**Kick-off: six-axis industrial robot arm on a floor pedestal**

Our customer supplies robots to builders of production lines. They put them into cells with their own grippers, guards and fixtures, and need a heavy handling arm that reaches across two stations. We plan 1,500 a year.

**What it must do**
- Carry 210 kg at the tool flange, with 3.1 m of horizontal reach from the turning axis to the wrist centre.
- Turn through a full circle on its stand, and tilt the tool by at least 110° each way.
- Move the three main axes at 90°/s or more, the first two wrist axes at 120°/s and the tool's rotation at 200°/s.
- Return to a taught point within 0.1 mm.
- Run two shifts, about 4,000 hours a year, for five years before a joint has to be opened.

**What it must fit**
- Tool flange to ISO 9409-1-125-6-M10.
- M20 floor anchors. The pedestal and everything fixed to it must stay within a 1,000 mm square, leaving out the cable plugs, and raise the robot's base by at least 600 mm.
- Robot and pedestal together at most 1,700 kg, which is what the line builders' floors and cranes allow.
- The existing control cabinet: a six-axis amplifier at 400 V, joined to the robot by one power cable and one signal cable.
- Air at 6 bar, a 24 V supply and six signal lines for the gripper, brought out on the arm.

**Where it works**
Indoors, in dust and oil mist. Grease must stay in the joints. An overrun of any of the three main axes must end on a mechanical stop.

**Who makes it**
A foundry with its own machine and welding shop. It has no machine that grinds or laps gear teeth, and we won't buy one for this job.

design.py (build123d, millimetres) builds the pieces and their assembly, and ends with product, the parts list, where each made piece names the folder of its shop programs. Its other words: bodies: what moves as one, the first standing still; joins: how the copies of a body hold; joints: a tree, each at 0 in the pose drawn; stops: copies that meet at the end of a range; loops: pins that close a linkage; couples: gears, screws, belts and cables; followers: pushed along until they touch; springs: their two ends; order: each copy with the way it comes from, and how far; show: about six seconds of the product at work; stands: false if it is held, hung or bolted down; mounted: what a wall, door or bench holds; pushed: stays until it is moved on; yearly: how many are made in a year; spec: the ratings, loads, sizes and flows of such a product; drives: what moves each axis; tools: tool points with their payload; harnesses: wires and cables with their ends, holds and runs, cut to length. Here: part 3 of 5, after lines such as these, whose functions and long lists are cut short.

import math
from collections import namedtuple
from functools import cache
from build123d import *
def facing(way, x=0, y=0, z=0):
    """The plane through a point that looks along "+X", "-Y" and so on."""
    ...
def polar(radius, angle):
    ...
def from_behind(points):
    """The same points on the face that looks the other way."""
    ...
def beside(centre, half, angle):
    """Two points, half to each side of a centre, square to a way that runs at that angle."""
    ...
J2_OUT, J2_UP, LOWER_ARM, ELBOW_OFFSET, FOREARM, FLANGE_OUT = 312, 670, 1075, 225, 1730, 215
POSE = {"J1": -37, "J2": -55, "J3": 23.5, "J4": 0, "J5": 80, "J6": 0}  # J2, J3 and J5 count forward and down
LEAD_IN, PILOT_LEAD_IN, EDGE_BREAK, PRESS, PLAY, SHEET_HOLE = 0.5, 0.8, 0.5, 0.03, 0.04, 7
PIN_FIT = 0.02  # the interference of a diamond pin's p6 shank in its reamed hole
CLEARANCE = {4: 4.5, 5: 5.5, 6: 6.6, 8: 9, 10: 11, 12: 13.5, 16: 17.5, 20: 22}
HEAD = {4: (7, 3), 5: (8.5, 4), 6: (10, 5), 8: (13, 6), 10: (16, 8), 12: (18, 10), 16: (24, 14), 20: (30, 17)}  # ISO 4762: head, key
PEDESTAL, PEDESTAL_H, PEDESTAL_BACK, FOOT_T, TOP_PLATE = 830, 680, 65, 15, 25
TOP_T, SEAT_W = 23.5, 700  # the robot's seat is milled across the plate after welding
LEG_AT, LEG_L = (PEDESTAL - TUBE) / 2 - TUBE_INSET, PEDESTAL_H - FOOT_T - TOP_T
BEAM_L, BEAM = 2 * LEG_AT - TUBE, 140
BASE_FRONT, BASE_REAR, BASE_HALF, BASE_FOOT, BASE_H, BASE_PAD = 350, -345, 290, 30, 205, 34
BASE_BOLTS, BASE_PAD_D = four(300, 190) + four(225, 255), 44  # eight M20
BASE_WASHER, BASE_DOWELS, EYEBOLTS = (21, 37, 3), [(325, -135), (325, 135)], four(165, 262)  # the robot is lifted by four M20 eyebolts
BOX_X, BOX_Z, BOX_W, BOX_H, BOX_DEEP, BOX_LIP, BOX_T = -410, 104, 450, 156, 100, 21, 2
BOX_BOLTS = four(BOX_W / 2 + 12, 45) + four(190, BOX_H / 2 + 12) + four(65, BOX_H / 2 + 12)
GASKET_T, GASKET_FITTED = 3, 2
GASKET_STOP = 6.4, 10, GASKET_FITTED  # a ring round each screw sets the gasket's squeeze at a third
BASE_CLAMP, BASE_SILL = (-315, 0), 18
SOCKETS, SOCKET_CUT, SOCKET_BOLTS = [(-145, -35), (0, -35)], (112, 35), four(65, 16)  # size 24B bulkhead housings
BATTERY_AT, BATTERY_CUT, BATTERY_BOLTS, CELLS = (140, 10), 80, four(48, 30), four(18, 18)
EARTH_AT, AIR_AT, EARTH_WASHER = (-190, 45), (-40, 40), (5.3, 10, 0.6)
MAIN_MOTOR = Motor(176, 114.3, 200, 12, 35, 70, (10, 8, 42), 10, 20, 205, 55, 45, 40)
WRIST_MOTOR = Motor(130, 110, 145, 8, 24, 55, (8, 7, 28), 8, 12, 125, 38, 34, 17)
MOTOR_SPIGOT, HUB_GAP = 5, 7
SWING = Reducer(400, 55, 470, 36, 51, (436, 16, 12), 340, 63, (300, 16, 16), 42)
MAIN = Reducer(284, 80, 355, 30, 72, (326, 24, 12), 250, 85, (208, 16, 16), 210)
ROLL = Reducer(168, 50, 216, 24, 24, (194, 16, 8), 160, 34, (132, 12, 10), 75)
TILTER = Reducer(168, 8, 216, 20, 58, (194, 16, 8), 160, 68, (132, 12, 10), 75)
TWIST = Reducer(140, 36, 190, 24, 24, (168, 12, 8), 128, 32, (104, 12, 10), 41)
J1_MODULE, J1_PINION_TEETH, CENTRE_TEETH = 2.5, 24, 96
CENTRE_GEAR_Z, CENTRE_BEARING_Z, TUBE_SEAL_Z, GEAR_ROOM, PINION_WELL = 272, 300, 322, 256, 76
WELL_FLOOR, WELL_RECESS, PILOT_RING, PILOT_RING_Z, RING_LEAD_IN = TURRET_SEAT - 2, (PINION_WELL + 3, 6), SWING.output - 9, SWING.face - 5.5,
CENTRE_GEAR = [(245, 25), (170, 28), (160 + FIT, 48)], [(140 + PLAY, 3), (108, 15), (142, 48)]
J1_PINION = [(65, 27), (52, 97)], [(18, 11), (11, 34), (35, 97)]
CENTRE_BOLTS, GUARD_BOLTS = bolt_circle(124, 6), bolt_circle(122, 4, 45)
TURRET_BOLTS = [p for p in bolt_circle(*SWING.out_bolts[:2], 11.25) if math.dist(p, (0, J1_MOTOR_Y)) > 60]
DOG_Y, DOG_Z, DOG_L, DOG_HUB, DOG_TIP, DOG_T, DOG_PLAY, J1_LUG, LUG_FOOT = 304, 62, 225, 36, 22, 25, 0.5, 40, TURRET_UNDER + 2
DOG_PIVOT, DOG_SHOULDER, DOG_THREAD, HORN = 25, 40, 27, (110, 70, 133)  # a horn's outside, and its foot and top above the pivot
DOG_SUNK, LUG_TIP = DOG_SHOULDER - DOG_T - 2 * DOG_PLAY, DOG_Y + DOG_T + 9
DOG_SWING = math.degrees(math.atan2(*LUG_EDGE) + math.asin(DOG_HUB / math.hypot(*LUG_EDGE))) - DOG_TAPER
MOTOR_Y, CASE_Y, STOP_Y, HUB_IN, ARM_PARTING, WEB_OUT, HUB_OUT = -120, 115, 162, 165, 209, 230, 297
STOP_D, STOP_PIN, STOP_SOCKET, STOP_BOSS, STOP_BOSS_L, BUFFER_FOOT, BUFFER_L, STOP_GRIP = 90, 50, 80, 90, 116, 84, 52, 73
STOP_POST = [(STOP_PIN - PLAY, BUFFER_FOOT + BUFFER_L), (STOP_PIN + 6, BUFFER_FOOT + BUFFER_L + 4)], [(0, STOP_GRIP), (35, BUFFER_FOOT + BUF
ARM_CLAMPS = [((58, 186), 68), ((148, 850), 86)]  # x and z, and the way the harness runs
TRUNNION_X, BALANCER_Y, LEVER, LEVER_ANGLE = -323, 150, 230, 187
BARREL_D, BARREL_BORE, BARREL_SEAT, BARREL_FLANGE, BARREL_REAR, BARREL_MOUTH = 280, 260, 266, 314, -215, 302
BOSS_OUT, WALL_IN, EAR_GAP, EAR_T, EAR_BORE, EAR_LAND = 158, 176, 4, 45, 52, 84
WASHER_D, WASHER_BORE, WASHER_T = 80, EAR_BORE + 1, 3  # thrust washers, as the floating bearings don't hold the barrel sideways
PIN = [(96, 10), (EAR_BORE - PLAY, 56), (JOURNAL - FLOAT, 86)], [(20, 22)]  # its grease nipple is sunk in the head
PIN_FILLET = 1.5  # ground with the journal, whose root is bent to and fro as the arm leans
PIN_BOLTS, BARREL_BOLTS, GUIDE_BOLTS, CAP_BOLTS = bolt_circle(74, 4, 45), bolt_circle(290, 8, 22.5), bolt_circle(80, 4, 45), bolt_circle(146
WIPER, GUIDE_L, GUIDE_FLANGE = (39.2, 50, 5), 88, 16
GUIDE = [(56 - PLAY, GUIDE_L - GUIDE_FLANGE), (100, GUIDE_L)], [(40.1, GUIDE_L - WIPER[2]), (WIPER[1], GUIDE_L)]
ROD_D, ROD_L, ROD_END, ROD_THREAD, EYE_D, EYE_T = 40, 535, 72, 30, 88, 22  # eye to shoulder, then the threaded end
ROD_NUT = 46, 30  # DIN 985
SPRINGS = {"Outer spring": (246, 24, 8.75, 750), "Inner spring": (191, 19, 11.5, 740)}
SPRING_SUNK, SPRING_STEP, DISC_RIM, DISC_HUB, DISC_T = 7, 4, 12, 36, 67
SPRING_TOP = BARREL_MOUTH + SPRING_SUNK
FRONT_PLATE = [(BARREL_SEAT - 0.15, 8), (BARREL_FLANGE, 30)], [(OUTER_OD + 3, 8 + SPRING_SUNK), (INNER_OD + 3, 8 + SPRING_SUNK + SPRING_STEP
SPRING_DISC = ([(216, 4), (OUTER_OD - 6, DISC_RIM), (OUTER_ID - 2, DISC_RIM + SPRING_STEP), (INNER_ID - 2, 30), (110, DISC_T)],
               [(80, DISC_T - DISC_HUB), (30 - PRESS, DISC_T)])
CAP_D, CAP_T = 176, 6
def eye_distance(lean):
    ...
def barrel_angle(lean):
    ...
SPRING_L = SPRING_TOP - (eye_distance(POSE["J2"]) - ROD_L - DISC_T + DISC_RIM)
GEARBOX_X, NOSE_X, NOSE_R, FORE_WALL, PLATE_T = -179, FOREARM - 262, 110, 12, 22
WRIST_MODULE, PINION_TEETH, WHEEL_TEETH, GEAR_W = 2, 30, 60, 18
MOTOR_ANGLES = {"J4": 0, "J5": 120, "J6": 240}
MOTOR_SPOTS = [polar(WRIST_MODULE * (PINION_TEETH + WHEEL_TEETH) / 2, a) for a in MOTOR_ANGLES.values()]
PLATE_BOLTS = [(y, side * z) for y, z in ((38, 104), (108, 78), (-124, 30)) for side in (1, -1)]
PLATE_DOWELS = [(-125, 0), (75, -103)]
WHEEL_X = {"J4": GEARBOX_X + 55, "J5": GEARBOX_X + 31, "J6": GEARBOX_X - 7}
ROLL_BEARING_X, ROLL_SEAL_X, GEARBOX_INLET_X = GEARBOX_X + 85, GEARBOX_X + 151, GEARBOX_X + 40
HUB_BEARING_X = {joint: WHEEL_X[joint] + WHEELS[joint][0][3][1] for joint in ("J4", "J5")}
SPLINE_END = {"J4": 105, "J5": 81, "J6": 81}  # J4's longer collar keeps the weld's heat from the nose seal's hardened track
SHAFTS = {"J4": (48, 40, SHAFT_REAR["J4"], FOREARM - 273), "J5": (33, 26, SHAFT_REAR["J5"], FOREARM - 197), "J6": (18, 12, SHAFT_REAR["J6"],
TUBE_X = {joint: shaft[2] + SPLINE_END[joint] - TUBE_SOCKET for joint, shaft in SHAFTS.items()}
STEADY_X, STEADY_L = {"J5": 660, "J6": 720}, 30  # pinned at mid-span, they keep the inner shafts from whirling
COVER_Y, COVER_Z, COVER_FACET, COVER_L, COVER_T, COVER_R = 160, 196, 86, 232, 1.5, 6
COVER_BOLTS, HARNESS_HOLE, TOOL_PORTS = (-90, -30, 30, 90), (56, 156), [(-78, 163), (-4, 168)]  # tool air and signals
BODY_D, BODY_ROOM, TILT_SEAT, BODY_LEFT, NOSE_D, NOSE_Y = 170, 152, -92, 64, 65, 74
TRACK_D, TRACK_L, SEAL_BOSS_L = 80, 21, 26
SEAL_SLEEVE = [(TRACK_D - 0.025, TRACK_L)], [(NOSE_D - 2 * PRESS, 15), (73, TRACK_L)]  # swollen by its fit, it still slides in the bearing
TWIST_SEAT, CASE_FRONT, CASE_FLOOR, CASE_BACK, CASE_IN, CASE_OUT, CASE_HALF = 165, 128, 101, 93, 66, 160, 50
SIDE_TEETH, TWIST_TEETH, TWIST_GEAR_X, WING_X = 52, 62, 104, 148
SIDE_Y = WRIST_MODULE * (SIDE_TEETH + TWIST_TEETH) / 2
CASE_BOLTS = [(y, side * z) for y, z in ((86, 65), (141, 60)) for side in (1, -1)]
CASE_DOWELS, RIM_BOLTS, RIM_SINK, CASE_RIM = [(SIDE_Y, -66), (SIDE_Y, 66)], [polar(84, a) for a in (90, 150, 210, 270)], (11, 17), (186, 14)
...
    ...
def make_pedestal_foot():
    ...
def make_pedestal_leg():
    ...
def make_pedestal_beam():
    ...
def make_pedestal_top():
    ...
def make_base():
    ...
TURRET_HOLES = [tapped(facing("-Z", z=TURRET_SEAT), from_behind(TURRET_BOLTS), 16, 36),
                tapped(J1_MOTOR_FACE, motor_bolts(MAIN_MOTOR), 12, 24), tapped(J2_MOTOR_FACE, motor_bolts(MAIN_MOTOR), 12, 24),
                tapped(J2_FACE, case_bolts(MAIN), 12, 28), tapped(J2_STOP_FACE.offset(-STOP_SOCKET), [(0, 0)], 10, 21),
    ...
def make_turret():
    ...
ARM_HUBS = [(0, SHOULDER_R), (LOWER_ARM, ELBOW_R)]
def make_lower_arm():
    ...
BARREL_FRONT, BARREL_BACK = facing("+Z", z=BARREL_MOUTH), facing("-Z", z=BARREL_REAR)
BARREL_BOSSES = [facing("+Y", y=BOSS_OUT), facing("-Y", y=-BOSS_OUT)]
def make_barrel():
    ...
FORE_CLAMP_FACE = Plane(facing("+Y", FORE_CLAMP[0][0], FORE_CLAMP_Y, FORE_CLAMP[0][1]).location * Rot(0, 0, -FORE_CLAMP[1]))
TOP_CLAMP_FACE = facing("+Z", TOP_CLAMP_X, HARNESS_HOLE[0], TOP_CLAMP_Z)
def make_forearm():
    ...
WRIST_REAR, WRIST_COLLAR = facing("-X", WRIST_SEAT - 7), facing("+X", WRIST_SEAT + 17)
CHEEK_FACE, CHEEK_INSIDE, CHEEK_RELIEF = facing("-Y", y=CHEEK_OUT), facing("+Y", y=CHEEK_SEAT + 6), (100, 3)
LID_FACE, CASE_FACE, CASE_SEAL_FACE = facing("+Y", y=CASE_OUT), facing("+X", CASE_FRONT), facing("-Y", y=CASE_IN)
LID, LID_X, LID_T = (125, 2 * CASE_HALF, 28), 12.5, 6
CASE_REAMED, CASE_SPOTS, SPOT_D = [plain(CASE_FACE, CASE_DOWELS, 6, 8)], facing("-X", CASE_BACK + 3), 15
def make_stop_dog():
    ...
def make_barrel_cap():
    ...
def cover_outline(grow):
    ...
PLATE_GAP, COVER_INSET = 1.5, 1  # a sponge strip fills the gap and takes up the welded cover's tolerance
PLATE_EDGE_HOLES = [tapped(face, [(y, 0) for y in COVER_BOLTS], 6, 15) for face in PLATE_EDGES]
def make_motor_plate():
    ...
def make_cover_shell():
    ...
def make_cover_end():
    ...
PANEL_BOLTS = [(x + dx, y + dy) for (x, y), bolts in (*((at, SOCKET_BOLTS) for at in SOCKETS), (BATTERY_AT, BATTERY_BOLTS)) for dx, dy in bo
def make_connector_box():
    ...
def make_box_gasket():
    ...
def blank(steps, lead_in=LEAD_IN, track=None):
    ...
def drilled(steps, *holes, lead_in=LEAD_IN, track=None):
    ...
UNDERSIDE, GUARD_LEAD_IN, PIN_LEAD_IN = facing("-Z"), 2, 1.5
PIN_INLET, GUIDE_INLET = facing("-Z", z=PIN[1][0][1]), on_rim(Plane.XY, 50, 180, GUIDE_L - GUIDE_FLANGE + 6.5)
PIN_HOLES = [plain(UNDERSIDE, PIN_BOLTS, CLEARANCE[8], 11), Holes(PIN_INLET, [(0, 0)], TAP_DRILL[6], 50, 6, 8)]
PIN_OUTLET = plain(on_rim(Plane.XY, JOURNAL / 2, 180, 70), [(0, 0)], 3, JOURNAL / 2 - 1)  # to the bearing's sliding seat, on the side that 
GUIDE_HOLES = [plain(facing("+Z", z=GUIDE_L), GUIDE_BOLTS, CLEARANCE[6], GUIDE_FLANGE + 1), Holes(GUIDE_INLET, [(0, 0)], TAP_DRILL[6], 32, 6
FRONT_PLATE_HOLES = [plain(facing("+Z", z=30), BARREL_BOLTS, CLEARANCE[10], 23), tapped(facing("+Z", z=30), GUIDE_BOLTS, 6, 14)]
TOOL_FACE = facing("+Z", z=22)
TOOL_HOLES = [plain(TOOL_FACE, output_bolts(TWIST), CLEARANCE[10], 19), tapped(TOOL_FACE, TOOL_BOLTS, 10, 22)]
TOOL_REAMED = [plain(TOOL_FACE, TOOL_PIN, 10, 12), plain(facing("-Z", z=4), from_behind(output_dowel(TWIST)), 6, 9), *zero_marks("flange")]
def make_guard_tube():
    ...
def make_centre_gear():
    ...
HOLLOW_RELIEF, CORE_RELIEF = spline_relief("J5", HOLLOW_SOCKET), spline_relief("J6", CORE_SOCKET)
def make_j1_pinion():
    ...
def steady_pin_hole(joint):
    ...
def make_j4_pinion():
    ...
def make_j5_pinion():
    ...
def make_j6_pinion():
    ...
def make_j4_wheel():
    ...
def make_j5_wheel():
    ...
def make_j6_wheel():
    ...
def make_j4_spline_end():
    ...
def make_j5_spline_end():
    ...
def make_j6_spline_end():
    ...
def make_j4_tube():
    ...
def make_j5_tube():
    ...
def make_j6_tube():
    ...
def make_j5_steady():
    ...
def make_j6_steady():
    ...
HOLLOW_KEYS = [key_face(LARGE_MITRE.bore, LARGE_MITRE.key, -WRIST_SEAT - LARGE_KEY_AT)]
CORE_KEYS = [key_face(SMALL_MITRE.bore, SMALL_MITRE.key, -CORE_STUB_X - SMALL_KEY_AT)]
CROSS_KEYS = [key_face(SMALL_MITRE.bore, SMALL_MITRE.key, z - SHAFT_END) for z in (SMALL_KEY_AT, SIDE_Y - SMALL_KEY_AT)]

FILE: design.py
SIDE_KEYS = [CROSS_KEYS[0], key_face(20, SIDE_KEY, TWIST_GEAR_X + GEAR_W / 2 - SHAFT_END)]
SIDE_END, CORE_END, CROSS_END = (tapped(face, [(0, 0)], 6, 16) for face in (UNDERSIDE, *(facing("+Z", z=steps[0][-1][1]) for steps in (CORE_STUB, CROSS_SHAFT))))


def make_hollow_stub():
    with BuildPart() as stub:
        add(blank(HOLLOW_STUB))
        keyed(HOLLOW_KEYS[0], LARGE_MITRE.key, Mode.SUBTRACT)
        prism(Plane.XY, outline(spline_bore(SHAFTS["J5"][0])), 0, HOLLOW_SOCKET, Mode.SUBTRACT)
        cut_relief(*HOLLOW_RELIEF)
    return stub.part


def make_core_stub():
    with BuildPart() as stub:
        add(drilled(CORE_STUB, CORE_END))
        keyed(CORE_KEYS[0], SMALL_MITRE.key, Mode.SUBTRACT)
        prism(Plane.XY, outline(spline_bore(SHAFTS["J6"][0])), 0, CORE_SOCKET, Mode.SUBTRACT)
        cut_relief(*CORE_RELIEF)
    return stub.part


def make_cross_shaft():
    with BuildPart() as shaft:
        add(drilled(CROSS_SHAFT, SIDE_END, CROSS_END))
        for face in CROSS_KEYS:
            keyed(face, SMALL_MITRE.key, Mode.SUBTRACT)
    return shaft.part


def make_side_shaft():
    with BuildPart() as shaft:
        add(drilled(SIDE_SHAFT, SIDE_END))
        for face, key in zip(SIDE_KEYS, (SMALL_MITRE.key, SIDE_KEY)):
            keyed(face, key, Mode.SUBTRACT)
    return shaft.part


def make_mitre_spacer():
    return blank(SPACER, SPACER_LEAD_IN)


def make_core_sleeve():
    return ring(*SLEEVE)


def make_seal_sleeve():
    return blank(SEAL_SLEEVE, track=TRACK_D)


def keyed_spur(steps, teeth):
    with BuildPart() as gear:
        add(blank(steps))
        cut_keyway(20, SIDE_KEY, 0, GEAR_W)
        cut_teeth(WRIST_MODULE, teeth, 0, GEAR_W)
    return gear.part


def make_side_pinion():
    return keyed_spur(SIDE_PINION, SIDE_TEETH)


def make_twist_wheel():
    return keyed_spur(TWIST_WHEEL, TWIST_TEETH)


def cone_distance(gear):
    return gear.module * gear.teeth / math.sqrt(2)


def mitre_section(gear):
    """Half section of a mitre gear's blank, apex at the origin: front face, toe, heel, hub and bore."""
    heel = cone_distance(gear)
    toe, bore, hub = heel - gear.face, gear.bore / 2, gear.hub / 2

    def tip(distance):
        high = gear.module * distance / heel
        return (distance + high) / math.sqrt(2), (distance - high) / math.sqrt(2)

    rim = tip(heel)[1] + 2.2 * gear.module
    recess = min(sum(tip(toe)) - gear.front, 36) if gear is SMALL_MITRE else 35
    front = [(recess, gear.front)] + [(recess, sum(tip(toe)) - recess)] * (gear is LARGE_MITRE)
    mouth = HOUSED["6003"][0] / 2 if gear is LARGE_MITRE else bore
    shoulder = [(bore, LARGE_SHOULDER), (mouth, LARGE_SHOULDER)] * (gear is LARGE_MITRE)
    return [(mouth + LEAD_IN, gear.front), *front, tip(toe), tip(heel), (sum(tip(heel)) - rim, rim), (hub, rim), (hub, gear.back - LEAD_IN),
            (hub - LEAD_IN, gear.back), (bore + LEAD_IN, gear.back), (bore, gear.back - LEAD_IN), *shoulder, (mouth, gear.front + LEAD_IN)]


def mitre_flank(gear):
    """Root, pitch and tip point of one flank of a gap (a spherical involute), seen from the apex at z = 1."""
    base = math.asin(math.sin(math.pi / 4) * math.cos(math.radians(MITRE_ANGLE)))

    def unrolled(cone):
        return math.acos(math.cos(cone) / math.cos(base)) / math.sin(base) - math.acos(math.tan(base) / math.tan(cone)) if cone > base else 0

    half = math.pi / 2 / gear.teeth + backlash(gear.module) / (gear.module * gear.teeth) - unrolled(math.pi / 4)
    cones = [math.pi / 4 + math.atan(high * gear.module / cone_distance(gear)) for high in (-1.25, 0, 1.15)]
    return [polar(math.tan(cone), math.degrees(half + unrolled(cone))) for cone in cones]


def mitre_gear(gear):
    with BuildPart() as gap:
        for z in (gear.front / 2, gear.back):
            with BuildSketch(Plane.XY.offset(z)):
                with BuildLine():
                    flank = [(x * z, y * z) for x, y in mitre_flank(gear)]
                    ThreePointArc(*flank)
                    mirror(about=Plane.XZ)
                    for x, y in flank[::2]:
                        Line((x, y), (x, -y))
                make_face()
        loft(ruled=True)
    with BuildPart() as mitre:
        turned(Plane.XY, mitre_section(gear))
        cut_keyway(gear.bore, gear.key, gear.front, gear.back)
        with PolarLocations(0, gear.teeth):
            add(gap.part, mode=Mode.SUBTRACT)
    return mitre.part

def make_small_mitre():
    return mitre_gear(SMALL_MITRE)


def make_large_mitre():
    return mitre_gear(LARGE_MITRE)


def make_tool_flange():
    with BuildPart() as flange:
        add(drilled(TOOL_FLANGE, *TOOL_HOLES, *TOOL_REAMED))
        drum(TOOL_FACE, TOOL_SINK[0], -TOOL_SINK[1], 0, Mode.SUBTRACT, at=output_bolts(TWIST))
    return flange.part


STOP_HOLE = plain(UNDERSIDE, [(0, 0)], CLEARANCE[10], STOP_GRIP + 1)


def make_stop_post():
    return drilled(STOP_POST, STOP_HOLE)


def make_balancer_pin():
    with BuildPart() as pin:
        add(drilled(PIN, *PIN_HOLES, lead_in=PIN_LEAD_IN))
        shoulder = PIN[0][1][1]
        fillet(pin.edges().filter_by_position(Axis.Z, shoulder, shoulder).sort_by(SortBy.RADIUS)[0], PIN_FILLET)
        drill(PIN_OUTLET)
    return pin.part


def make_thrust_washer():
    return ring(WASHER_BORE, WASHER_D, WASHER_T)


def make_front_plate():
    return drilled(FRONT_PLATE, *FRONT_PLATE_HOLES)


def make_rod_guide():
    return drilled(GUIDE, *GUIDE_HOLES)


def make_spring_disc():
    return blank(SPRING_DISC)


ROD_NECK, EYE_BORE = 62, HOUSED["BS2-2206"][0]


def forge_rod(stock=0):
    """The eye at the origin, the shank along -Z."""
    with BuildPart() as rod:
        half, eye = EYE_T / 2 + stock / 5, EYE_BORE / 2
        turned(facing("+Y"), [(0, -half), (EYE_D / 2 - half / 10, -half), (EYE_D / 2, 0), (EYE_D / 2 - half / 10, half), (0, half)])
        loft([Plane.XY.offset(z) * Face(Wire(Edge.make_ellipse(x, y))) for z, x, y in ((-28, 27, 9), (-48, 23, 11.5), (-ROD_NECK, 19.8, 19.6))], ruled=True)
        end = -ROD_L - ROD_END
        thread = [(ROD_D / 2 + stock, end - 6), (0, end - 6)] if stock else [
            (ROD_D / 2, 1 - ROD_L), (ROD_D / 2 - 1, -ROD_L), (ROD_THREAD / 2, -ROD_L), (ROD_THREAD / 2, end + 1.5), (ROD_THREAD / 2 - 1.5, end), (0, end)]
        turned(Plane.XY, [(0, 3 - ROD_NECK), (ROD_D / 2 - 3, 3 - ROD_NECK), (ROD_D / 2, -ROD_NECK), (ROD_D / 2 + stock, -ROD_NECK - 3), *thread])
        if stock:  # draft on the end face
            prism(Plane.YZ, outline([(-30, end - 1), (0, end - 3.8), (30, end - 1), (30, end - 9), (-30, end - 9)]), -30, 30, Mode.SUBTRACT)
        mouth = eye + PILOT_LEAD_IN - EYE_T / 2
        side = [(eye - stock, eye - stock - mouth), (mouth + half, half), (0, half)]
        turned(facing("+Y"), [*((r, -y) for r, y in side[::-1]), *[(eye - 1.6 * stock, 0)] * bool(stock), *side], Mode.SUBTRACT)
    return rod.part


def make_balancer_rod():
    return forge_rod()


def coil(name):
    # With the curvature factor the bar works between 400 and 710 MPa over J2's whole stroke. The two are wound opposite ways
    outside, wire = SPRINGS[name][:2]
    return ring(outside - 2 * wire, outside, SPRING_L)


def make_outer_spring():
    return coil("Outer spring")


def make_inner_spring():
    return coil("Inner spring")


# ---------------------------------------------------------------- bought pieces

@cache
def make_screw(m, length):
    head, key = HEAD[m]
    with BuildPart() as screw:
        turned(Plane.XY, [(0, -length), (m / 2 - 0.5, -length), (m / 2, 0.5 - length), (m / 2, 0), (head / 2, 0), (head / 2, 0.9 * m), (head / 2 - 0.1 * m, m), (0, m)])
        prism(Plane.XY, hexagon(key), 0.45 * m, m, Mode.SUBTRACT)
    return screw.part


def make_nut(thread, flats, height):
    with BuildPart() as nut:
        prism(Plane.XY, hexagon(flats), 0, height)
        drum(Plane.XY, thread, 0, height, Mode.SUBTRACT)
    return nut.part


def make_dowel(d, length):
    return blank(([(d, length)], []), d / 10)


def make_diamond_pin(d, length):
    """The lower half is round and is pressed in. The upper half bears on two lands, toward +Y and -Y, and leaves its hole 0.1 mm each way along X."""
    land = d / 10
    with BuildPart() as pin:
        turned(Plane.XY, contour(([(d + PIN_FIT, length / 2), (d - PLAY, length)], []), d / 10))
        for side in (1, -1):
            relief = [(land, -d / 2), (d, -d / 2), (d, d / 2), (land, d / 2), (0.4 * d, 0)]
            prism(Plane.XY, outline([(side * x, side * y) for x, y in relief]), length / 2, length, Mode.SUBTRACT)
    return pin.part


def make_dog_screw():
    """The shoulder stands on z = 0."""
    with BuildPart() as screw:
        drum(Plane.XY, 20, -DOG_THREAD, 0)
        drum(Plane.XY, DOG_PIVOT - PLAY, 0, DOG_SHOULDER)
        drum(Plane.XY, 36, DOG_SHOULDER, DOG_SHOULDER + 16)
        prism(Plane.XY, hexagon(12), DOG_SHOULDER + 6, DOG_SHOULDER + 16, Mode.SUBTRACT)
    return screw.part


def make_cover_strip():
    with BuildPart() as strip:
        prism(Plane.XY, cover_outline(0.5) - cover_outline(-PLATE_GAP), 1, PLATE_T - COVER_INSET)
        for row in PLATE_EDGE_HOLES:
            drum(row.face, SHEET_HOLE, -1, 3, Mode.SUBTRACT, at=row.points)
    return strip.part


def make_key(key):
    with BuildPart() as piece:
        keyed(Plane.XY, key, Mode.ADD)
    return piece.part


def race_split(size):
    bore, outside, _ = RACE[size]
    return (bore + 0.32 * (outside - bore)) / 2


def raceway(size):
    """One flank of the inner ring's groove."""
    bore, outside, width = RACE[size]
    return [(race_split(size), 0.26 * width), (race_split(size) - 0.06 * (outside - bore), 0.36 * width)]


def make_inner_ring(size):
    bore, _, width = RACE[size]
    with BuildPart() as piece:
        half = [(bore / 2, 0.3), (bore / 2 + 0.3, 0), (race_split(size), 0), *raceway(size)]
        turned(Plane.XY, half + [(r, width - z) for r, z in half[::-1]])
    return piece.part


def make_outer_ring(size):
    """The outer ring with the balls or rollers behind their shields."""
    _, outside, width = RACE[size]
    inner, land = race_split(size) + 0.03, outside / 2 - 0.35 * (outside / 2 - race_split(size))
    with BuildPart() as piece:
        half = [*((r + 0.03, z + 0.02) for r, z in raceway(size)[::-1]), (inner, 0.3), (land, 0.3), (land, 0), (outside / 2 - 0.3, 0), (outside / 2, 0.3)]
        turned(Plane.XY, half + [(r, width - z) for r, z in half[::-1]])
    return piece.part


def make_lip_seal(bore, outside, width):
    with BuildPart() as seal:
        r, rim = bore / 2, outside / 2 + 0.15
        turned(Plane.XY, [(r + 1, 0), (rim, 0), (rim, width), (rim - 2, width), (rim - 2, 2.5), (r + 3, 2.5), (r + 3, width - 1), (r, width - 1), (0.979 * r, width - 2), (r, width - 3)])
    return seal.part


CORD, GROOVE_DEEP = 2.5, 2


def ring_radius(pilot):
    return round(pilot + 5) / 2 + CORD / 2


def make_o_ring(pilot):
    with BuildPart() as piece:
        Torus(ring_radius(pilot), CORD / 2)
    return piece.part


def ring_groove(face, pilot):
    r = ring_radius(pilot)
    turned(face, [(r - 1.6, 0), (r + 1.6, 0), (r + 1.6, GROOVE_DEEP), (r - 1.6, GROOVE_DEEP)], Mode.SUBTRACT)


def make_grease_nipple():
    with BuildPart() as nipple:
        turned(Plane.XY, [(0, -5.5), (3, -5.5), (3, 4), (2.2, 6), (3.25, 7.5), (2.2, 10), (0, 10)])
        prism(Plane.XY, hexagon(9), 0, 3.5)
    return nipple.part


def make_plug(m):
    with BuildPart() as plug:
        turned(Plane.XY, [(0, -m), (m / 2 - 0.6, -m), (m / 2, 0.6 - m), (m / 2, 0), (0, 0)])
        prism(Plane.XY, hexagon(m / 2), -0.39 * m, 0, Mode.SUBTRACT)
    return plug.part


def make_circlip():
    with BuildPart() as clip:
        drum(Plane.XY, CLIP_GROOVE[0], 0, 1.75)
        drum(Plane.XY, 35.5, 0, 1.75, Mode.SUBTRACT, at=[(0.5, 0)])
        drum(Plane.XY, 5.6, 0, 1.75, at=beside((16.2, 0), 6, 0))
        drum(Plane.XY, 2.5, 0, 1.75, Mode.SUBTRACT, at=beside((16.2, 0), 6, 0))
        prism(Plane.XY, slab(12, 7, 0, 18), 0, 1.75, Mode.SUBTRACT)
    return clip.part


def make_wave_spring():
    return blank(([(41.5, WAVE_GAP)], [(35, WAVE_GAP)]), 0.1)


def make_grommet():
    with BuildPart() as grommet:
        r, lip = GROMMET_HOLE / 2 + 0.7, GROMMET_BORE / 2
        turned(Plane.XY, [(lip + 2, -3), (r + 2, -3), (r + 2, 0), (r, 0), (r, PLATE_T - 3), (r - 2, PLATE_T - 1), (lip + 8, PLATE_T - 1), (lip, 4), (lip, 0)])
    return grommet.part


def make_tie_mount():
    with BuildPart() as mount:
        prism(Plane.XY, slab(18, 12, 2), 0, TIE_H)
        prism(Plane.XY, slab(9, 14, 0), 3, TIE_H - 3, Mode.SUBTRACT)
        drum(Plane.XY, 6, -7, 0)
    return mount.part


def make_bulkhead(nose, bore):
    """A union or socket that a nut holds in a wall."""
    with BuildPart() as body:
        drum(Plane.XY, BULKHEAD_D, -BULKHEAD_L, 0)
        prism(Plane.XY, hexagon(22), 0, 6)
        drum(Plane.XY, nose, 6, 18)
        drum(Plane.XY, bore, -BULKHEAD_L, 18, Mode.SUBTRACT)
    return body.part


def make_stop_buffer():
    return blank(([(STOP_D, BUFFER_L)], [(STOP_PIN - 1.5, BUFFER_L)]), 1.5)


def octagon(size, corner):
    half = size / 2
    quarter = [(half, half - corner, 6), (half - corner, half, 6)]
    return outline([(*polar(math.hypot(x, y), math.degrees(math.atan2(y, x)) + turn), r) for turn in (0, 90, 180, 270) for x, y, r in quarter])


def motor_back(motor):
    return -motor.flange - motor.stator - motor.brake


def power_socket(motor):
    """The mouth of a motor's angled power and brake socket, which looks toward the encoder."""
    return facing("-Z", motor.square / 2 + (motor.plug + 17) / 2, 0, -motor.flange - 36)


def encoder_socket(motor):
    return facing("+X", 0.23 * motor.square, 0, motor_back(motor) - motor.encoder / 2)


def make_motor_stator(motor):
    """The shaft points along +Z from the flange at z = 0."""
    rear = -motor.flange - motor.stator
    with BuildPart() as stator:
        prism(Plane.XY, slab(motor.square, motor.square, 14), -motor.flange, 0)
        prism(Plane.XY, octagon(motor.square - 2, 0.33 * motor.square), rear, -motor.flange)
        turned(Plane.XY, [(0, 0), (motor.pilot / 2 - 0.02, 0), (motor.pilot / 2 - 0.02, MOTOR_SPIGOT - 1), (motor.pilot / 2 - 1, MOTOR_SPIGOT), (0, MOTOR_SPIGOT)])
        prism(power_socket(motor), slab(motor.plug + 17, motor.plug + 9, 5, -4), -32, -10)
        drum(power_socket(motor), motor.plug, -10, 0)
        ring_groove(UNDERSIDE, motor.pilot)
        drum(Plane.XY, motor.square / 2 + 2, rear, -motor.flange - 8, Mode.SUBTRACT)
        drum(Plane.XY, motor.shaft + 0.1, rear, MOTOR_SPIGOT, Mode.SUBTRACT)
        drum(Plane.XY, CLEARANCE[motor.screw], -motor.flange, 0, Mode.SUBTRACT, at=motor_bolts(motor))
    return stator.part


def shaft_end_hole(motor):
    return tapped(facing("+Z", z=motor.reach), [(0, 0)], motor.end_screw, 21)


def make_motor_rotor(motor):
    with BuildPart() as rotor:
        drum(Plane.XY, motor.shaft, motor_back(motor) - 10, motor.reach)
        chamfer(rotor.edges().sort_by(Axis.Z)[-1], 1)
        drum(Plane.XY, motor.square / 2, 0.5 - motor.flange - motor.stator, -motor.flange - 8.5)
        keyed(key_face(motor.shaft, motor.key, HUB_GAP + 5 + motor.key[2] / 2), motor.key, Mode.ADD)
        drill(shaft_end_hole(motor))
    return rotor.part


def make_motor_brake(motor):
    with BuildPart() as brake:
        prism(Plane.XY, octagon(motor.square - 6, 0.32 * motor.square), motor_back(motor), motor_back(motor) + motor.brake)
        chamfer(brake.faces().sort_by(Axis.Z)[0].edges(), 3)
        drum(Plane.XY, motor.shaft + 0.1, motor_back(motor), 0, Mode.SUBTRACT)
    return brake.part


def make_motor_encoder(motor):
    cap, r = facing("-Z", z=motor_back(motor)), 0.33 * motor.square
    with BuildPart() as encoder:
        turned(cap, [(0, 0), (r + 4, 0), (r + 4, 4), (r, 4), (r - 2, motor.encoder, 6), (0, motor.encoder)])
        prism(cap, slab(40, 26, 3, encoder_socket(motor).origin.X + 10), 4, motor.encoder, Mode.SUBTRACT)
        drum(encoder_socket(motor), 12, -12, 0)
        drum(cap, motor.shaft + 1, 0, 12, Mode.SUBTRACT)
    return encoder.part


def main_bearing(unit):
    """Inner radius, outer radius and width of a reducer's two angular-contact bearings, and where each begins."""
    width = round(unit.output / 14)
    return unit.output / 2 - 5, unit.output / 2 + 1.5, width, (5 - unit.deep, unit.top - 4 - width)


def entering(d):
    """The size of a pilot that enters a milled bore."""
    return round(0.99955 * d, 2)


def case_grip(unit):
    """A case without a neck sinks its screws' heads."""
    return unit.thick - (unit.bolts[2] + 1) * (unit.top == unit.thick)


def make_reducer_bearing(unit):
    inner, outer, width, _ = main_bearing(unit)
    return blank(([(2 * outer, width)], [(2 * inner + 0.06, width)]))


def make_reducer_case(unit):
    _, outer, width, starts = main_bearing(unit)
    bore, spigot = unit.output / 2 + 0.3, entering(unit.spigot) / 2
    neck = [(spigot, unit.thick), (spigot, unit.top)] * (unit.top > unit.thick)
    with BuildPart() as case:
        turned(Plane.XY, [(bore, -unit.deep), (spigot - 1, -unit.deep), (spigot, 1 - unit.deep), (spigot, 0), (unit.flange / 2, 0),
                          (unit.flange / 2, unit.thick - 1), (unit.flange / 2 - 1, unit.thick), *neck, (bore, unit.top)])
        for z in starts:
            drum(Plane.XY, 2 * outer, z, z + width, Mode.SUBTRACT)
        ring_groove(Plane.XY, unit.spigot)
        drum(Plane.XY, CLEARANCE[unit.bolts[2]], 0, unit.thick, Mode.SUBTRACT, at=case_bolts(unit))
        if not neck:
            drum(Plane.XY, HEAD[unit.bolts[2]][0] + 1, case_grip(unit), unit.thick, Mode.SUBTRACT, at=case_bolts(unit))
    return case.part


INPUT_D = {SWING: 140, MAIN: 40, ROLL: 66, TILTER: 46, TWIST: 28}
INPUT_COLLAR = 6, 14  # where a wrist reducer's input runs in its own bearing
SLEEVE_TOP = CENTRE_GEAR_Z + 3 - BASE_H
SLEEVE_HOLES = tapped(facing("+Z", z=SLEEVE_TOP), CENTRE_BOLTS, 8, 18)


def output_holes(unit):
    if unit is SWING:
        return tapped(facing("-Z", z=-unit.deep), GUARD_BOLTS, 6, 14)
    return tapped(facing("+Z", z=unit.face), output_bolts(unit), unit.out_bolts[2], unit.out_bolts[2] + 13)


def make_reducer_output(unit):
    inner, outer, width, starts = main_bearing(unit)
    with BuildPart() as output:
        drum(Plane.XY, entering(unit.output), -unit.deep, unit.face)
        chamfer(output.edges().filter_by(GeomType.CIRCLE), 1)
        for z in starts:
            turned(Plane.XY, [(inner, z - 0.03), (outer, z - 0.03), (outer, z + width + 0.03), (inner, z + width + 0.03)], Mode.SUBTRACT)
        drum(Plane.XY, INPUT_D[unit] + 0.1, 22 * (unit is SWING) - unit.deep, unit.face, Mode.SUBTRACT)
        if unit is SWING:
            drum(Plane.XY, TUBE_SEAL[0] + 0.1, -unit.deep, 0, Mode.SUBTRACT)
            drum(Plane.XY, TUBE_SEAL[0] + 2, -unit.deep, 1 - unit.deep, Mode.SUBTRACT)
            drum(Plane.XY, CLEARANCE[16], -unit.deep, unit.face, Mode.SUBTRACT, at=TURRET_BOLTS)
            face_off(Plane.XY.offset(PILOT_RING_Z - 1.6), unit.output, unit.output - 2 * GROOVE_DEEP, 3.2)
        if unit in (ROLL, TILTER, TWIST):
            drum(Plane.XY, INPUT_D[unit] + 8.1, INPUT_COLLAR[0] - PLAY, INPUT_COLLAR[1] + PLAY, Mode.SUBTRACT)
        if unit is TWIST:
            seat(facing("+Z", z=unit.face), TOOL_FLANGE[0][0][0] + PLAY, 5)
        d, length, _ = DOWELS["Main dowel" if unit in (SWING, MAIN) else "Wrist dowel"]
        drill(output_holes(unit), plain(facing("+Z", z=unit.face), output_dowel(unit), d, length / 2))
    return output.part


def make_j1_input():
    with BuildPart() as sleeve:
        drum(Plane.XY, INPUT_D[SWING], 22.5 - SWING.deep, SLEEVE_TOP)
        chamfer(sleeve.edges().sort_by(Axis.Z)[-1], LEAD_IN)
        drum(Plane.XY, 108, -SWING.deep, SLEEVE_TOP, Mode.SUBTRACT)
        drill(SLEEVE_HOLES)
    return sleeve.part


INPUT_SCREW_Z = 18


def make_main_input():
    hub, shaft_end = MOTOR_Y - CASE_Y + HUB_GAP, MOTOR_Y - CASE_Y + MAIN_MOTOR.reach
    with BuildPart() as gear:
        drum(Plane.XY, INPUT_D[MAIN], hub, MAIN.face - 15)
        drum(Plane.XY, 52, hub, shaft_end + 15)
        seat(facing("-Z", z=hub), MAIN_MOTOR.shaft, shaft_end - hub)
        cut_keyway(MAIN_MOTOR.shaft, MAIN_MOTOR.key, hub, shaft_end - 10)
        drum(Plane.XY, CLEARANCE[10], hub, MAIN.face, Mode.SUBTRACT)
        drum(Plane.XY, 20, INPUT_SCREW_Z, MAIN.face, Mode.SUBTRACT)
    return gear.part


def make_j4_input():
    with BuildPart() as sleeve:
        drum(Plane.XY, INPUT_D[ROLL], -ROLL.deep, 20)
        drum(Plane.XY, INPUT_D[ROLL] + 8, *INPUT_COLLAR)
        drum(Plane.XY, 42, -ROLL.deep, 20, Mode.SUBTRACT)
        prism(Plane.XY, outline(spline_bore(SHAFTS["J4"][0])), -ROLL.deep, SHAFTS["J4"][3] - NOSE_X + 0.5, Mode.SUBTRACT)
    return sleeve.part


def keyed_input(unit, d, start, end, key, key_at):
    with BuildPart() as shaft:
        drum(Plane.XY, d, start, end)
        chamfer(shaft.edges().sort_by(Axis.Z)[0], LEAD_IN)
        drum(Plane.XY, INPUT_D[unit], end, unit.face - 8)
        drum(Plane.XY, INPUT_D[unit] + 8, *INPUT_COLLAR)
        keyed(key_face(d, key, key_at), key, Mode.ADD)
    return shaft.part


def make_j5_input():
    gear = LARGE_MITRE
    return keyed_input(TILTER, gear.bore + PRESS, TILT_SEAT + LARGE_SHOULDER, TILT_SEAT + gear.back, gear.key, TILT_SEAT + LARGE_KEY_AT)


def make_j6_input():
    start = TWIST_GEAR_X - TWIST_SEAT
    return keyed_input(TWIST, 20, start, start + GEAR_W, SIDE_KEY, start + GEAR_W / 2)


PANEL_FLANGE, SOCKET_DEEP, BATTERY_DEEP, CELL = 4, 12, 62, (34.2, 61.5)


def make_socket():
    with BuildPart() as socket:
        prism(Plane.XY, slab(140, 43, 4), 0, PANEL_FLANGE)
        prism(Plane.XY, slab(120, 43, 5), 0, 28)
        prism(Plane.XY, slab(SOCKET_CUT[0] - 1, SOCKET_CUT[1] - 1, 3), -SOCKET_DEEP, 0)
        prism(Plane.XY, slab(111, 34, 3), 14, 28, Mode.SUBTRACT)
        drum(Plane.XY, CLEARANCE[4], 0, PANEL_FLANGE, Mode.SUBTRACT, at=SOCKET_BOLTS)
    return socket.part


def make_battery_case():
    with BuildPart() as case:
        prism(Plane.XY, slab(108, 90, 6), 0, PANEL_FLANGE)
        prism(Plane.XY, slab(BATTERY_CUT - 1, BATTERY_CUT - 1, 5), -BATTERY_DEEP, 0)
        drum(Plane.XY, CELL[0] + 0.4, PANEL_FLANGE - CELL[1], PANEL_FLANGE, Mode.SUBTRACT, at=CELLS)
        drum(Plane.XY, CLEARANCE[4], 0, PANEL_FLANGE, Mode.SUBTRACT, at=BATTERY_BOLTS)
        drill(BATTERY_LID_HOLE)
    return case.part


BATTERY_LID_HOLE = tapped(facing("+Z", z=PANEL_FLANGE), [(-34, 0), (34, 0)], 4, 9)


def make_battery_lid():
    with BuildPart() as lid:
        prism(Plane.XY, slab(82, 82, 8), PANEL_FLANGE, 2 * PANEL_FLANGE)
        drum(Plane.XY, CLEARANCE[4], 0, 10, Mode.SUBTRACT, at=BATTERY_LID_HOLE.points)
    return lid.part


def make_cell():
    return blank(([(CELL[0], CELL[1] - 1.5), (9, CELL[1])], []))


# ---------------------------------------------------------------- places

BASE = Location((0, 0, PEDESTAL_H), (0, 0, 180))
STAND = BASE * Pos(-PEDESTAL_BACK, 0, -PEDESTAL_H)
TURRET = BASE * Rot(0, 0, POSE["J1"])
ARM = TURRET * Pos(J2_OUT, 0, J2_UP) * Rot(0, POSE["J2"], 0)
FORE = ARM * Pos(0, 0, LOWER_ARM) * Rot(0, POSE["J3"], 0)
WRIST = FORE * Pos(FOREARM, 0, ELBOW_OFFSET) * Rot(POSE["J4"], 0, 0)
HAND = WRIST * Rot(0, POSE["J5"], 0)
LINKS = {"base": BASE, "turret": TURRET, "lower arm": ARM, "forearm": FORE, "wrist": WRIST, "hand": HAND}
FLIP, IN_GROOVE = Rot(180, 0, 0), Pos(0, 0, GROOVE_DEEP / 2)


def on(link, face, turn=0):
    return link * face.location * Rot(0, 0, turn)


def up(place, z, turn=0):
    return place * Location((0, 0, z), (0, 0, turn))


def along_forearm(x, turn=0, y=0, z=0):
    return on(FORE, facing("+X", x, y, ELBOW_OFFSET + z), turn)


def point(place, *xyz):
    return [round(v, 4) for v in (place * Pos(*xyz or (0, 0, 0))).position]


def way(place, *xyz):
    return [round(v, 7) for v in ((place * Pos(*xyz or (0, 0, 1))).position - place.position).normalized()]


BARREL = TURRET * Pos(TRUNNION_X, BALANCER_Y, J2_UP) * Rot(0, barrel_angle(POSE["J2"]), 0)
EYE, SPRING_FOOT, PLATE_FOOT = up(BARREL, eye_distance(POSE["J2"])), up(BARREL, SPRING_TOP - SPRING_L), up(BARREL, BARREL_MOUTH - FRONT_PLATE[0][0][1])
PINS = [*(on(TURRET, face, 180) for face in EAR_FACES), on(ARM, LEVER_FACE)]
STOPS = [on(TURRET, J2_STOP_FACE), on(FORE, J3_STOP_FACE)]
DOG, GUIDE_FOOT = up(on(BASE, DOG_FACE), DOG_PLAY, -DOG_SWING), up(PLATE_FOOT, 30 + GUIDE_FLANGE - GUIDE_L)
PIN_BEARINGS = [up(at, proud - EAR_T - EAR_GAP) * FLIP for at, proud in zip(PINS, (0, 0, (RACE["BS2-2206"][2] - EYE_T) / 2))]
PIN_BODIES, PIN_HEADS = ("turret", "turret", "lower arm"), [up(at, 10) * FLIP for at in PINS]
NIPPLES = [*((link, on(LINKS[link], face)) for link, face, _ in GREASE), *((body, on(at, PIN_INLET)) for body, at in zip(PIN_BODIES, PIN_HEADS)),
           ("barrel", on(GUIDE_FOOT, GUIDE_INLET))]
J1_CASE, J1_OUTPUT = on(BASE, BASE_TOP), on(TURRET, BASE_TOP)
MAIN_CASES, MAIN_OUTPUTS = [on(TURRET, J2_FACE), on(FORE, J3_FACE)], [on(ARM, facing("+Y", 0, CASE_Y, z)) for z, _ in ARM_HUBS]
J4_CASE, J5_CASE, J5_OUTPUT, J6_CASE = on(FORE, NOSE_FACE), on(WRIST, TILT_FACE), on(HAND, TILT_FACE), on(HAND, TWIST_FACE)
MAIN_MOTORS = [up(on(TURRET, J1_MOTOR_FACE) * FLIP, 0, 180), up(MAIN_CASES[0], MOTOR_Y - CASE_Y, 90), up(MAIN_CASES[1], MOTOR_Y - CASE_Y, -90)]
J1_ROTOR = up(MAIN_MOTORS[0], 0, 180 / J1_PINION_TEETH)
MOTOR_PLATE = along_forearm(GEARBOX_X - PLATE_T)
WRIST_MOTORS = [up(MOTOR_PLATE * Pos(*at), 0, turn) for at, turn in zip(MOTOR_SPOTS, (90, 90, 180))]
WRIST_ROTORS = [up(MOTOR_PLATE * Pos(*at), 0, 180 / PINION_TEETH) for at in MOTOR_SPOTS]
COVER, BOX = along_forearm(GEARBOX_X - COVER_INSET - COVER_L), on(BASE, BASE_BACK.offset(GASKET_FITTED), 180)
PANEL = up(BOX, BOX_DEEP)
BATTERY = PANEL * Pos(*BATTERY_AT)
EARTHS = [PANEL * Pos(*EARTH_AT, -BOX_T) * FLIP, on(BASE, EARTH_FACE)]  # on the box and on the base, both masked from paint
CLAMPS = [BASE * Pos(*BASE_CLAMP, BASE_SILL), on(TURRET, TURRET_CLAMP_FACE),
          *(on(ARM, facing("+Y", x, HUB_OUT, z), -angle) for (x, z), angle in ARM_CLAMPS), on(FORE, FORE_CLAMP_FACE), on(FORE, TOP_CLAMP_FACE)]
TIES = [on(link, face) for link, face in zip((TURRET, TURRET, FORE), TIE_FACES)]
BULKHEADS = [PANEL * Pos(*AIR_AT), *(MOTOR_PLATE * Pos(*at, PLATE_T) for at in TOOL_PORTS)]
CLAMP_BODIES = ["base", "turret", "lower arm", "lower arm", "forearm", "forearm"]

# The wrist's gears, each turned so that its teeth stand in its neighbour's gaps
CROSS_TURN, TILT_TURN = 180 / SMALL_MITRE.teeth, 180 / LARGE_MITRE.teeth
SIDE_TURN = 2 * CROSS_TURN - POSE["J5"]
TWIST_TURN = (180 - SIDE_TURN * SIDE_TEETH) / TWIST_TEETH
AHEAD, ASTERN = on(WRIST, facing("+X")), on(WRIST, facing("-X"))
CROSS, SIDE = on(WRIST, facing("+Y"), CROSS_TURN), on(HAND, facing("+X", y=SIDE_Y), SIDE_TURN)
CORE = up(AHEAD, CORE_STUB_X, 180)
MITRE_BODIES = "J6 shaft", "cross shaft", "cross shaft", "side shaft"
SMALL_MITRES = [up(ASTERN, 0, 180), CROSS, up(CROSS, SIDE_Y) * FLIP, SIDE]
TOOL = up(J6_CASE, FLANGE_OUT - TWIST_SEAT)
STEADY_PINS = [up(on(along_forearm(x), steady_pin_hole(joint).face), -6.4) for joint, x in STEADY_X.items()]


def spline_ends(joint):
    _, _, rear, front = SHAFTS[joint]
    return [along_forearm(rear + SPLINE_END[joint]) * FLIP, along_forearm(front - SPLINE_END[joint])]


# Screws are class 12.9 with thread locker. Plugs, and the flat joints round grease that have no O-ring, get anaerobic sealant
# Cap screws by their job: thread, length, and for each place the body, the face under the heads and the points on it
SCREWS = {
    "Base bolt": (20, 60, [("base", up(BASE, BASE_PAD + BASE_WASHER[2]), BASE_BOLTS)]),
    "J1 case screw": (12, 55, [("base", up(J1_CASE, SWING.thick), case_bolts(SWING))]),
    "Turret screw": (16, 150, [("turret", up(J1_OUTPUT, -SWING.deep) * FLIP, TURRET_HOLES[0].points)]),
    "Guard screw": (6, 20, [("turret", up(J1_OUTPUT, -SWING.deep - 8) * FLIP, GUARD_BOLTS)]),
    "Centre gear screw": (8, 25, [("centre gear", up(TURRET, CENTRE_GEAR_Z + CENTRE_GEAR[1][1][1]), CENTRE_BOLTS)]),
    "J1 pinion screw": (10, 40, [("J1 rotor", up(J1_ROTOR, MAIN_MOTOR.reach + 23), [(0, 0)])]),
    "Main motor screw": (12, 40, [(body, up(at, -MAIN_MOTOR.flange) * FLIP, motor_bolts(MAIN_MOTOR)) for body, at in zip(("turret", "turret", "forearm"), MAIN_MOTORS)]),
    "Main case screw": (12, 55, [(body, up(at, MAIN.thick), case_bolts(MAIN)) for body, at in zip(("turret", "forearm"), MAIN_CASES)]),
    "Input screw": (10, 200, [(body, up(at, INPUT_SCREW_Z), [(0, 0)]) for body, at in zip(("J2 rotor", "J3 rotor"), MAIN_CASES)]),
    "Arm screw": (16, 55, [("lower arm", up(at, WEB_OUT - CASE_Y), output_bolts(MAIN)) for at in MAIN_OUTPUTS]),
    "Stop screw": (10, 90, [(body, up(at, STOP_GRIP - STOP_SOCKET), [(0, 0)]) for body, at in zip(("turret", "forearm"), STOPS)]),
    "Pin screw": (8, 25, [(body, up(at, 10), PIN_BOLTS) for body, at in zip(PIN_BODIES, PINS)]),
    "Barrel screw": (10, 40, [("barrel", up(PLATE_FOOT, 30), BARREL_BOLTS)]),
    "Guide screw": (6, 30, [("barrel", up(GUIDE_FOOT, GUIDE_L), GUIDE_BOLTS)]),

    "Cap screw": (8, 20, [("barrel", up(on(BARREL, BARREL_BACK), CAP_T), CAP_BOLTS)]),
    "Plate screw": (10, 30, [("forearm", up(MOTOR_PLATE, 11) * FLIP, PLATE_BOLTS)]),
    "Wrist motor screw": (8, 25, [("forearm", up(at, -WRIST_MOTOR.flange) * FLIP, motor_bolts(WRIST_MOTOR)) for at in WRIST_MOTORS]),
    "Pinion screw": (8, 25, [(f"{joint} rotor", up(at, WRIST_MOTOR.reach + 8), [(0, 0)]) for joint, at in zip(MOTOR_ANGLES, WRIST_ROTORS)]),
    "J4 case screw": (8, 35, [("forearm", up(J4_CASE, case_grip(ROLL)), case_bolts(ROLL))]),
    "Wrist screw": (10, 35, [("wrist", on(WRIST, WRIST_COLLAR), output_bolts(ROLL))]),
    "J5 case screw": (8, 35, [("wrist", up(J5_CASE, TILTER.thick), case_bolts(TILTER))]),
    "Cheek screw": (10, 45, [("hand", on(HAND, CHEEK_FACE), output_bolts(TILTER))]),
    "Side case screw": (8, 50, [("hand", on(HAND, CASE_SPOTS), CASE_BOLTS)]),
    "Rim screw": (6, 35, [("hand", up(J6_CASE, -RIM_SINK[1]), RIM_BOLTS)]),
    "End screw": (6, 16, [(body, up(at, SMALL_MITRE.front - END_WASHER[2]) * FLIP, [(0, 0)]) for body, at in zip(MITRE_BODIES, SMALL_MITRES)]),
    "Lid screw": (5, 16, [("hand", up(on(HAND, LID_FACE), LID_T), LID_BOLTS)]),
    "J6 case screw": (8, 30, [("hand", up(J6_CASE, case_grip(TWIST)), case_bolts(TWIST))]),
    "Flange screw": (10, 25, [("flange", up(TOOL, -TOOL_SINK[1]), output_bolts(TWIST))]),
    "Cover screw": (6, 16, [("forearm", up(on(MOTOR_PLATE, row.face), PLATE_GAP + COVER_T), row.points) for row in PLATE_EDGE_HOLES]),
    "Clamp screw": (6, 12, [(body, up(at, CLAMP_T), CLAMP_BOLTS) for body, at in zip(CLAMP_BODIES, CLAMPS)]),
    "Box screw": (6, 16, [("base", up(BOX, BOX_T), BOX_BOLTS)]),
    "Panel screw": (4, 12, [("base", up(PANEL, PANEL_FLANGE), PANEL_BOLTS)]),
    "Battery lid screw": (4, 12, [("base", up(BATTERY, 2 * PANEL_FLANGE), BATTERY_LID_HOLE.points)]),
    "Earth screw": (5, 10, [("base", up(at, EARTH_WASHER[2]), [(0, 0)]) for at in EARTHS]),
}
# Dowels: diameter, length, and for each place the body, the copy that they are pressed into, the joint's face and the points on it
DOWELS = {
    "Base dowel": (12, 40, [("base", "Pedestal top-1", BASE, BASE_DOWELS[:1])]),
    "Base diamond pin": (12, 40, [("base", "Pedestal top-1", BASE, BASE_DOWELS[1:])]),
    "Main dowel": (10, 30, [("turret", "J1 reducer output-1", up(J1_OUTPUT, SWING.face), output_dowel(SWING)),
                            *(("lower arm", f"Main reducer output-{k + 1}", up(at, MAIN.face), output_dowel(MAIN)) for k, at in enumerate(MAIN_OUTPUTS))]),
    "Plate dowel": (8, 24, [("forearm", "Forearm-1", on(FORE, GEARBOX_FACE), from_behind(PLATE_DOWELS[:1]))]),
    "Plate diamond pin": (8, 24, [("forearm", "Forearm-1", on(FORE, GEARBOX_FACE), from_behind(PLATE_DOWELS[1:]))]),
    "Case dowel": (6, 16, [("hand", "Side case-1", on(HAND, CASE_FACE), CASE_DOWELS[:1])]),
    "Wrist dowel": (6, 16, [("wrist", "J4 reducer output-1", up(J4_CASE, ROLL.face), output_dowel(ROLL)),
                            ("hand", "J5 reducer output-1", up(J5_OUTPUT, TILTER.face), output_dowel(TILTER)),
                            ("flange", "J6 reducer output-1", up(J6_CASE, TWIST.face), output_dowel(TWIST)),
                            ("hand", "Side case-1", on(HAND, CASE_FACE), CASE_DOWELS[1:])]),
}
# A pilot or one round dowel locates each joint, and a diamond pin clocks it.
# For each diamond pin: the centre of that pilot or dowel, toward which its relief points
DIAMOND_PINS = {"Base diamond pin": BASE_DOWELS[:1], "Main dowel": 3 * [(0, 0)], "Plate diamond pin": from_behind(PLATE_DOWELS[:1]), "Wrist dowel": 3 * [(0, 0)] + CASE_DOWELS[:1]}


def dowels(name):
    d, length, rows = DOWELS[name]
    spots = [(face * Pos(*p, -length / 2), p) for *_, face, points in rows for p in points]
    if name not in DIAMOND_PINS:
        return copies(make_dowel(d, length), [at for at, _ in spots])
    return copies(make_diamond_pin(d, length), [up(at, 0, math.degrees(math.atan2(y - v, x - u))) for (at, (x, y)), (u, v) in zip(spots, DIAMOND_PINS[name])])


def screws(name):
    thread, length, rows = SCREWS[name]
    return [face * Pos(*p) * make_screw(thread, length) for _, face, points in rows for p in points]


def copies(piece, places):
    return [place * piece for place in places]


if __name__ == "__main__":
    assembly = Compound(children=[
        STAND * make_pedestal_foot(),  # Pedestal foot-1
        *copies(make_pedestal_leg(), [up(STAND, FOOT_T, turn) * Pos(-LEG_AT, y) for turn in (0, 180) for y in (-LEG_AT, LEG_AT)]),  # Pedestal leg
        *copies(make_pedestal_beam(), [up(STAND, PEDESTAL_H - TOP_T - BEAM / 2, turn) * Pos(-LEG_AT, BEAM_L / 2) * Rot(90, 0, 0) for turn in (0, 90, 180, 270)]),  # Pedestal beam
        up(STAND, PEDESTAL_H - TOP_T) * make_pedestal_top(),  # Pedestal top-1
        BASE * make_base(),  # Base-1
        *copies(ring(*BASE_WASHER), [BASE * Pos(*at, BASE_PAD) for at in BASE_BOLTS]),  # Base washer
        DOG * make_stop_dog(),  # Stop dog-1
        up(DOG, -DOG_PLAY - DOG_SUNK) * make_dog_screw(),  # Dog screw-1
        *copies(make_plug(16), [on(BASE, TUNNEL_ROOF) * Pos(*at, -0.5) for at in beside(BASE_CLAMP, CLAMP_BOLT, 0)]),  # Tunnel plug
        on(BASE, BASE_BACK) * make_box_gasket(),  # Box gasket-1
        *copies(ring(*GASKET_STOP), [on(BASE, BASE_BACK) * Pos(*at) for at in BOX_BOLTS]),  # Gasket stop
        BOX * make_connector_box(),  # Connector box-1
        *copies(make_socket(), [PANEL * Pos(*at) for at in SOCKETS]),  # Socket
        BATTERY * make_battery_case(),  # Battery case-1
        BATTERY * make_battery_lid(),  # Battery lid-1
        *copies(make_cell(), [BATTERY * Pos(*at, PANEL_FLANGE - CELL[1]) for at in CELLS]),  # Cell
        J1_CASE * make_reducer_case(SWING),  # J1 reducer case-1
        *copies(make_reducer_bearing(SWING), [up(J1_CASE, z) for z in main_bearing(SWING)[3]]),  # J1 reducer bearing
        J1_OUTPUT * make_reducer_output(SWING),  # J1 reducer output-1
        J1_OUTPUT * make_j1_input(),  # J1 reducer input-1
        J1_CASE * IN_GROOVE * make_o_ring(SWING.spigot),  # J1 reducer O-ring-1
        up(J1_OUTPUT, PILOT_RING_Z) * make_o_ring(PILOT_RING),  # J1 pilot O-ring-1
        up(J1_OUTPUT, -SWING.deep - 8) * make_guard_tube(),  # Guard tube-1
        up(TURRET, CENTRE_GEAR_Z) * make_centre_gear(),  # Centre gear-1
        up(TURRET, CENTRE_BEARING_Z) * make_inner_ring("6832"),  # Centre bearing inner-1
        up(TURRET, CENTRE_BEARING_Z) * make_outer_ring("6832"),  # Centre bearing outer-1
        up(TURRET, TUBE_SEAL_Z + TUBE_SEAL[2]) * FLIP * make_lip_seal(*TUBE_SEAL),  # Tube seal-1
        TURRET * make_turret(),  # Turret-1
        *copies(make_motor_stator(MAIN_MOTOR), MAIN_MOTORS),  # Main motor stator
        *copies(make_motor_rotor(MAIN_MOTOR), [J1_ROTOR, *MAIN_MOTORS[1:]]),  # Main motor rotor
        *copies(make_motor_brake(MAIN_MOTOR), MAIN_MOTORS),  # Main motor brake
        *copies(make_motor_encoder(MAIN_MOTOR), MAIN_MOTORS),  # Main motor encoder
        *copies(make_o_ring(MAIN_MOTOR.pilot), [at * FLIP * IN_GROOVE for at in MAIN_MOTORS]),  # Main motor O-ring
        up(J1_ROTOR, HUB_GAP + J1_PINION[0][-1][1]) * FLIP * make_j1_pinion(),  # J1 pinion-1
        *copies(make_reducer_case(MAIN), MAIN_CASES),  # Main reducer case
        *copies(make_reducer_bearing(MAIN), [up(at, z) for at in MAIN_CASES for z in main_bearing(MAIN)[3]]),  # Main reducer bearing
        *copies(make_reducer_output(MAIN), MAIN_OUTPUTS),  # Main reducer output
        *copies(make_main_input(), [up(at, CASE_Y - MOTOR_Y) for at in MAIN_MOTORS[1:]]),  # Main reducer input
        *copies(make_o_ring(MAIN.spigot), [at * IN_GROOVE for at in MAIN_CASES]),  # Main reducer O-ring
        *copies(make_stop_post(), [up(at, -STOP_SOCKET) for at in STOPS]),  # Stop post
        *copies(make_stop_buffer(), [up(at, BUFFER_FOOT - STOP_SOCKET) for at in STOPS]),  # Stop buffer
        ARM * make_lower_arm(),  # Lower arm-1
        BARREL * make_barrel(),  # Barrel-1
        on(BARREL, BARREL_BACK) * make_barrel_cap(),  # Barrel cap-1
        PLATE_FOOT * make_front_plate(),  # Front plate-1
        GUIDE_FOOT * make_rod_guide(),  # Rod guide-1
        up(GUIDE_FOOT, GUIDE_L - WIPER[2]) * ring(*WIPER),  # Rod wiper-1
        EYE * make_balancer_rod(),  # Balancer rod-1
        up(SPRING_FOOT, -DISC_RIM) * make_spring_disc(),  # Spring disc-1
        up(SPRING_FOOT, DISC_T - DISC_HUB - DISC_RIM) * FLIP * make_nut(ROD_THREAD, *ROD_NUT),  # Rod nut-1
        SPRING_FOOT * make_outer_spring(),  # Outer spring-1
        up(SPRING_FOOT, SPRING_STEP) * make_inner_spring(),  # Inner spring-1
        *copies(make_balancer_pin(), PIN_HEADS),  # Balancer pin
        *copies(make_thrust_washer(), [on(BARREL, face) for face in BARREL_BOSSES]),  # Thrust washer
        *copies(make_inner_ring("BS2-2206"), PIN_BEARINGS),  # Pin bearing inner
        *copies(make_outer_ring("BS2-2206"), PIN_BEARINGS),  # Pin bearing outer
        FORE * make_forearm(),  # Forearm-1
        MOTOR_PLATE * make_motor_plate(),  # Motor plate-1
        MOTOR_PLATE * make_cover_strip(),  # Cover strip-1
        *copies(make_cover_shell(), [COVER, up(COVER, 0, 180)]),  # Cover shell
        up(COVER, -COVER_T) * make_cover_end(),  # Cover end-1
        *copies(make_motor_stator(WRIST_MOTOR), WRIST_MOTORS),  # Wrist motor stator
        *copies(make_motor_rotor(WRIST_MOTOR), WRIST_ROTORS),  # Wrist motor rotor
        *copies(make_motor_brake(WRIST_MOTOR), WRIST_MOTORS),  # Wrist motor brake
        *copies(make_motor_encoder(WRIST_MOTOR), WRIST_MOTORS),  # Wrist motor encoder
        *copies(make_o_ring(WRIST_MOTOR.pilot), [at * FLIP * IN_GROOVE for at in WRIST_MOTORS]),  # Wrist motor O-ring
        up(WRIST_ROTORS[0], HUB_GAP) * make_j4_pinion(),  # J4 pinion-1
        along_forearm(WHEEL_X["J4"]) * make_j4_wheel(),  # J4 wheel-1
        *copies(make_j4_spline_end(), spline_ends("J4")),  # J4 spline end
        along_forearm(TUBE_X["J4"]) * make_j4_tube(),  # J4 tube-1
        up(WRIST_ROTORS[1], HUB_GAP) * make_j5_pinion(),  # J5 pinion-1
        along_forearm(WHEEL_X["J5"]) * make_j5_wheel(),  # J5 wheel-1
        *copies(make_j5_spline_end(), spline_ends("J5")),  # J5 spline end
        along_forearm(TUBE_X["J5"]) * make_j5_tube(),  # J5 tube-1
        along_forearm(STEADY_X["J5"]) * make_j5_steady(),  # J5 steady-1
        up(WRIST_ROTORS[2], HUB_GAP) * make_j6_pinion(),  # J6 pinion-1
        along_forearm(WHEEL_X["J6"]) * make_j6_wheel(),  # J6 wheel-1
        *copies(make_j6_spline_end(), spline_ends("J6")),  # J6 spline end
        along_forearm(TUBE_X["J6"]) * make_j6_tube(),  # J6 tube-1
        along_forearm(STEADY_X["J6"]) * make_j6_steady(),  # J6 steady-1
        *copies(make_dowel(3, 6), STEADY_PINS),  # Steady pin
        along_forearm(ROLL_BEARING_X) * make_inner_ring("6914"),  # J4 wheel bearing inner-1
        along_forearm(ROLL_BEARING_X) * make_outer_ring("6914"),  # J4 wheel bearing outer-1
        along_forearm(WHEEL_X["J4"]) * make_inner_ring("6910"),  # J5 wheel bearing inner-1
        along_forearm(WHEEL_X["J4"]) * make_outer_ring("6910"),  # J5 wheel bearing outer-1
        along_forearm(HUB_BEARING_X["J4"]) * make_inner_ring("6913"),  # J4 hub bearing inner-1
        along_forearm(HUB_BEARING_X["J4"]) * make_outer_ring("6913"),  # J4 hub bearing outer-1
        along_forearm(HUB_BEARING_X["J5"]) * make_inner_ring("6809"),  # J5 hub bearing inner-1
        along_forearm(HUB_BEARING_X["J5"]) * make_outer_ring("6809"),  # J5 hub bearing outer-1
        along_forearm(WHEEL_X["J5"]) * make_inner_ring("6906"),  # J6 wheel bearing inner-1
        along_forearm(WHEEL_X["J5"]) * make_outer_ring("6906"),  # J6 wheel bearing outer-1
        along_forearm(WHEEL_X["J6"]) * make_inner_ring("6806"),  # Plate bearing inner-1
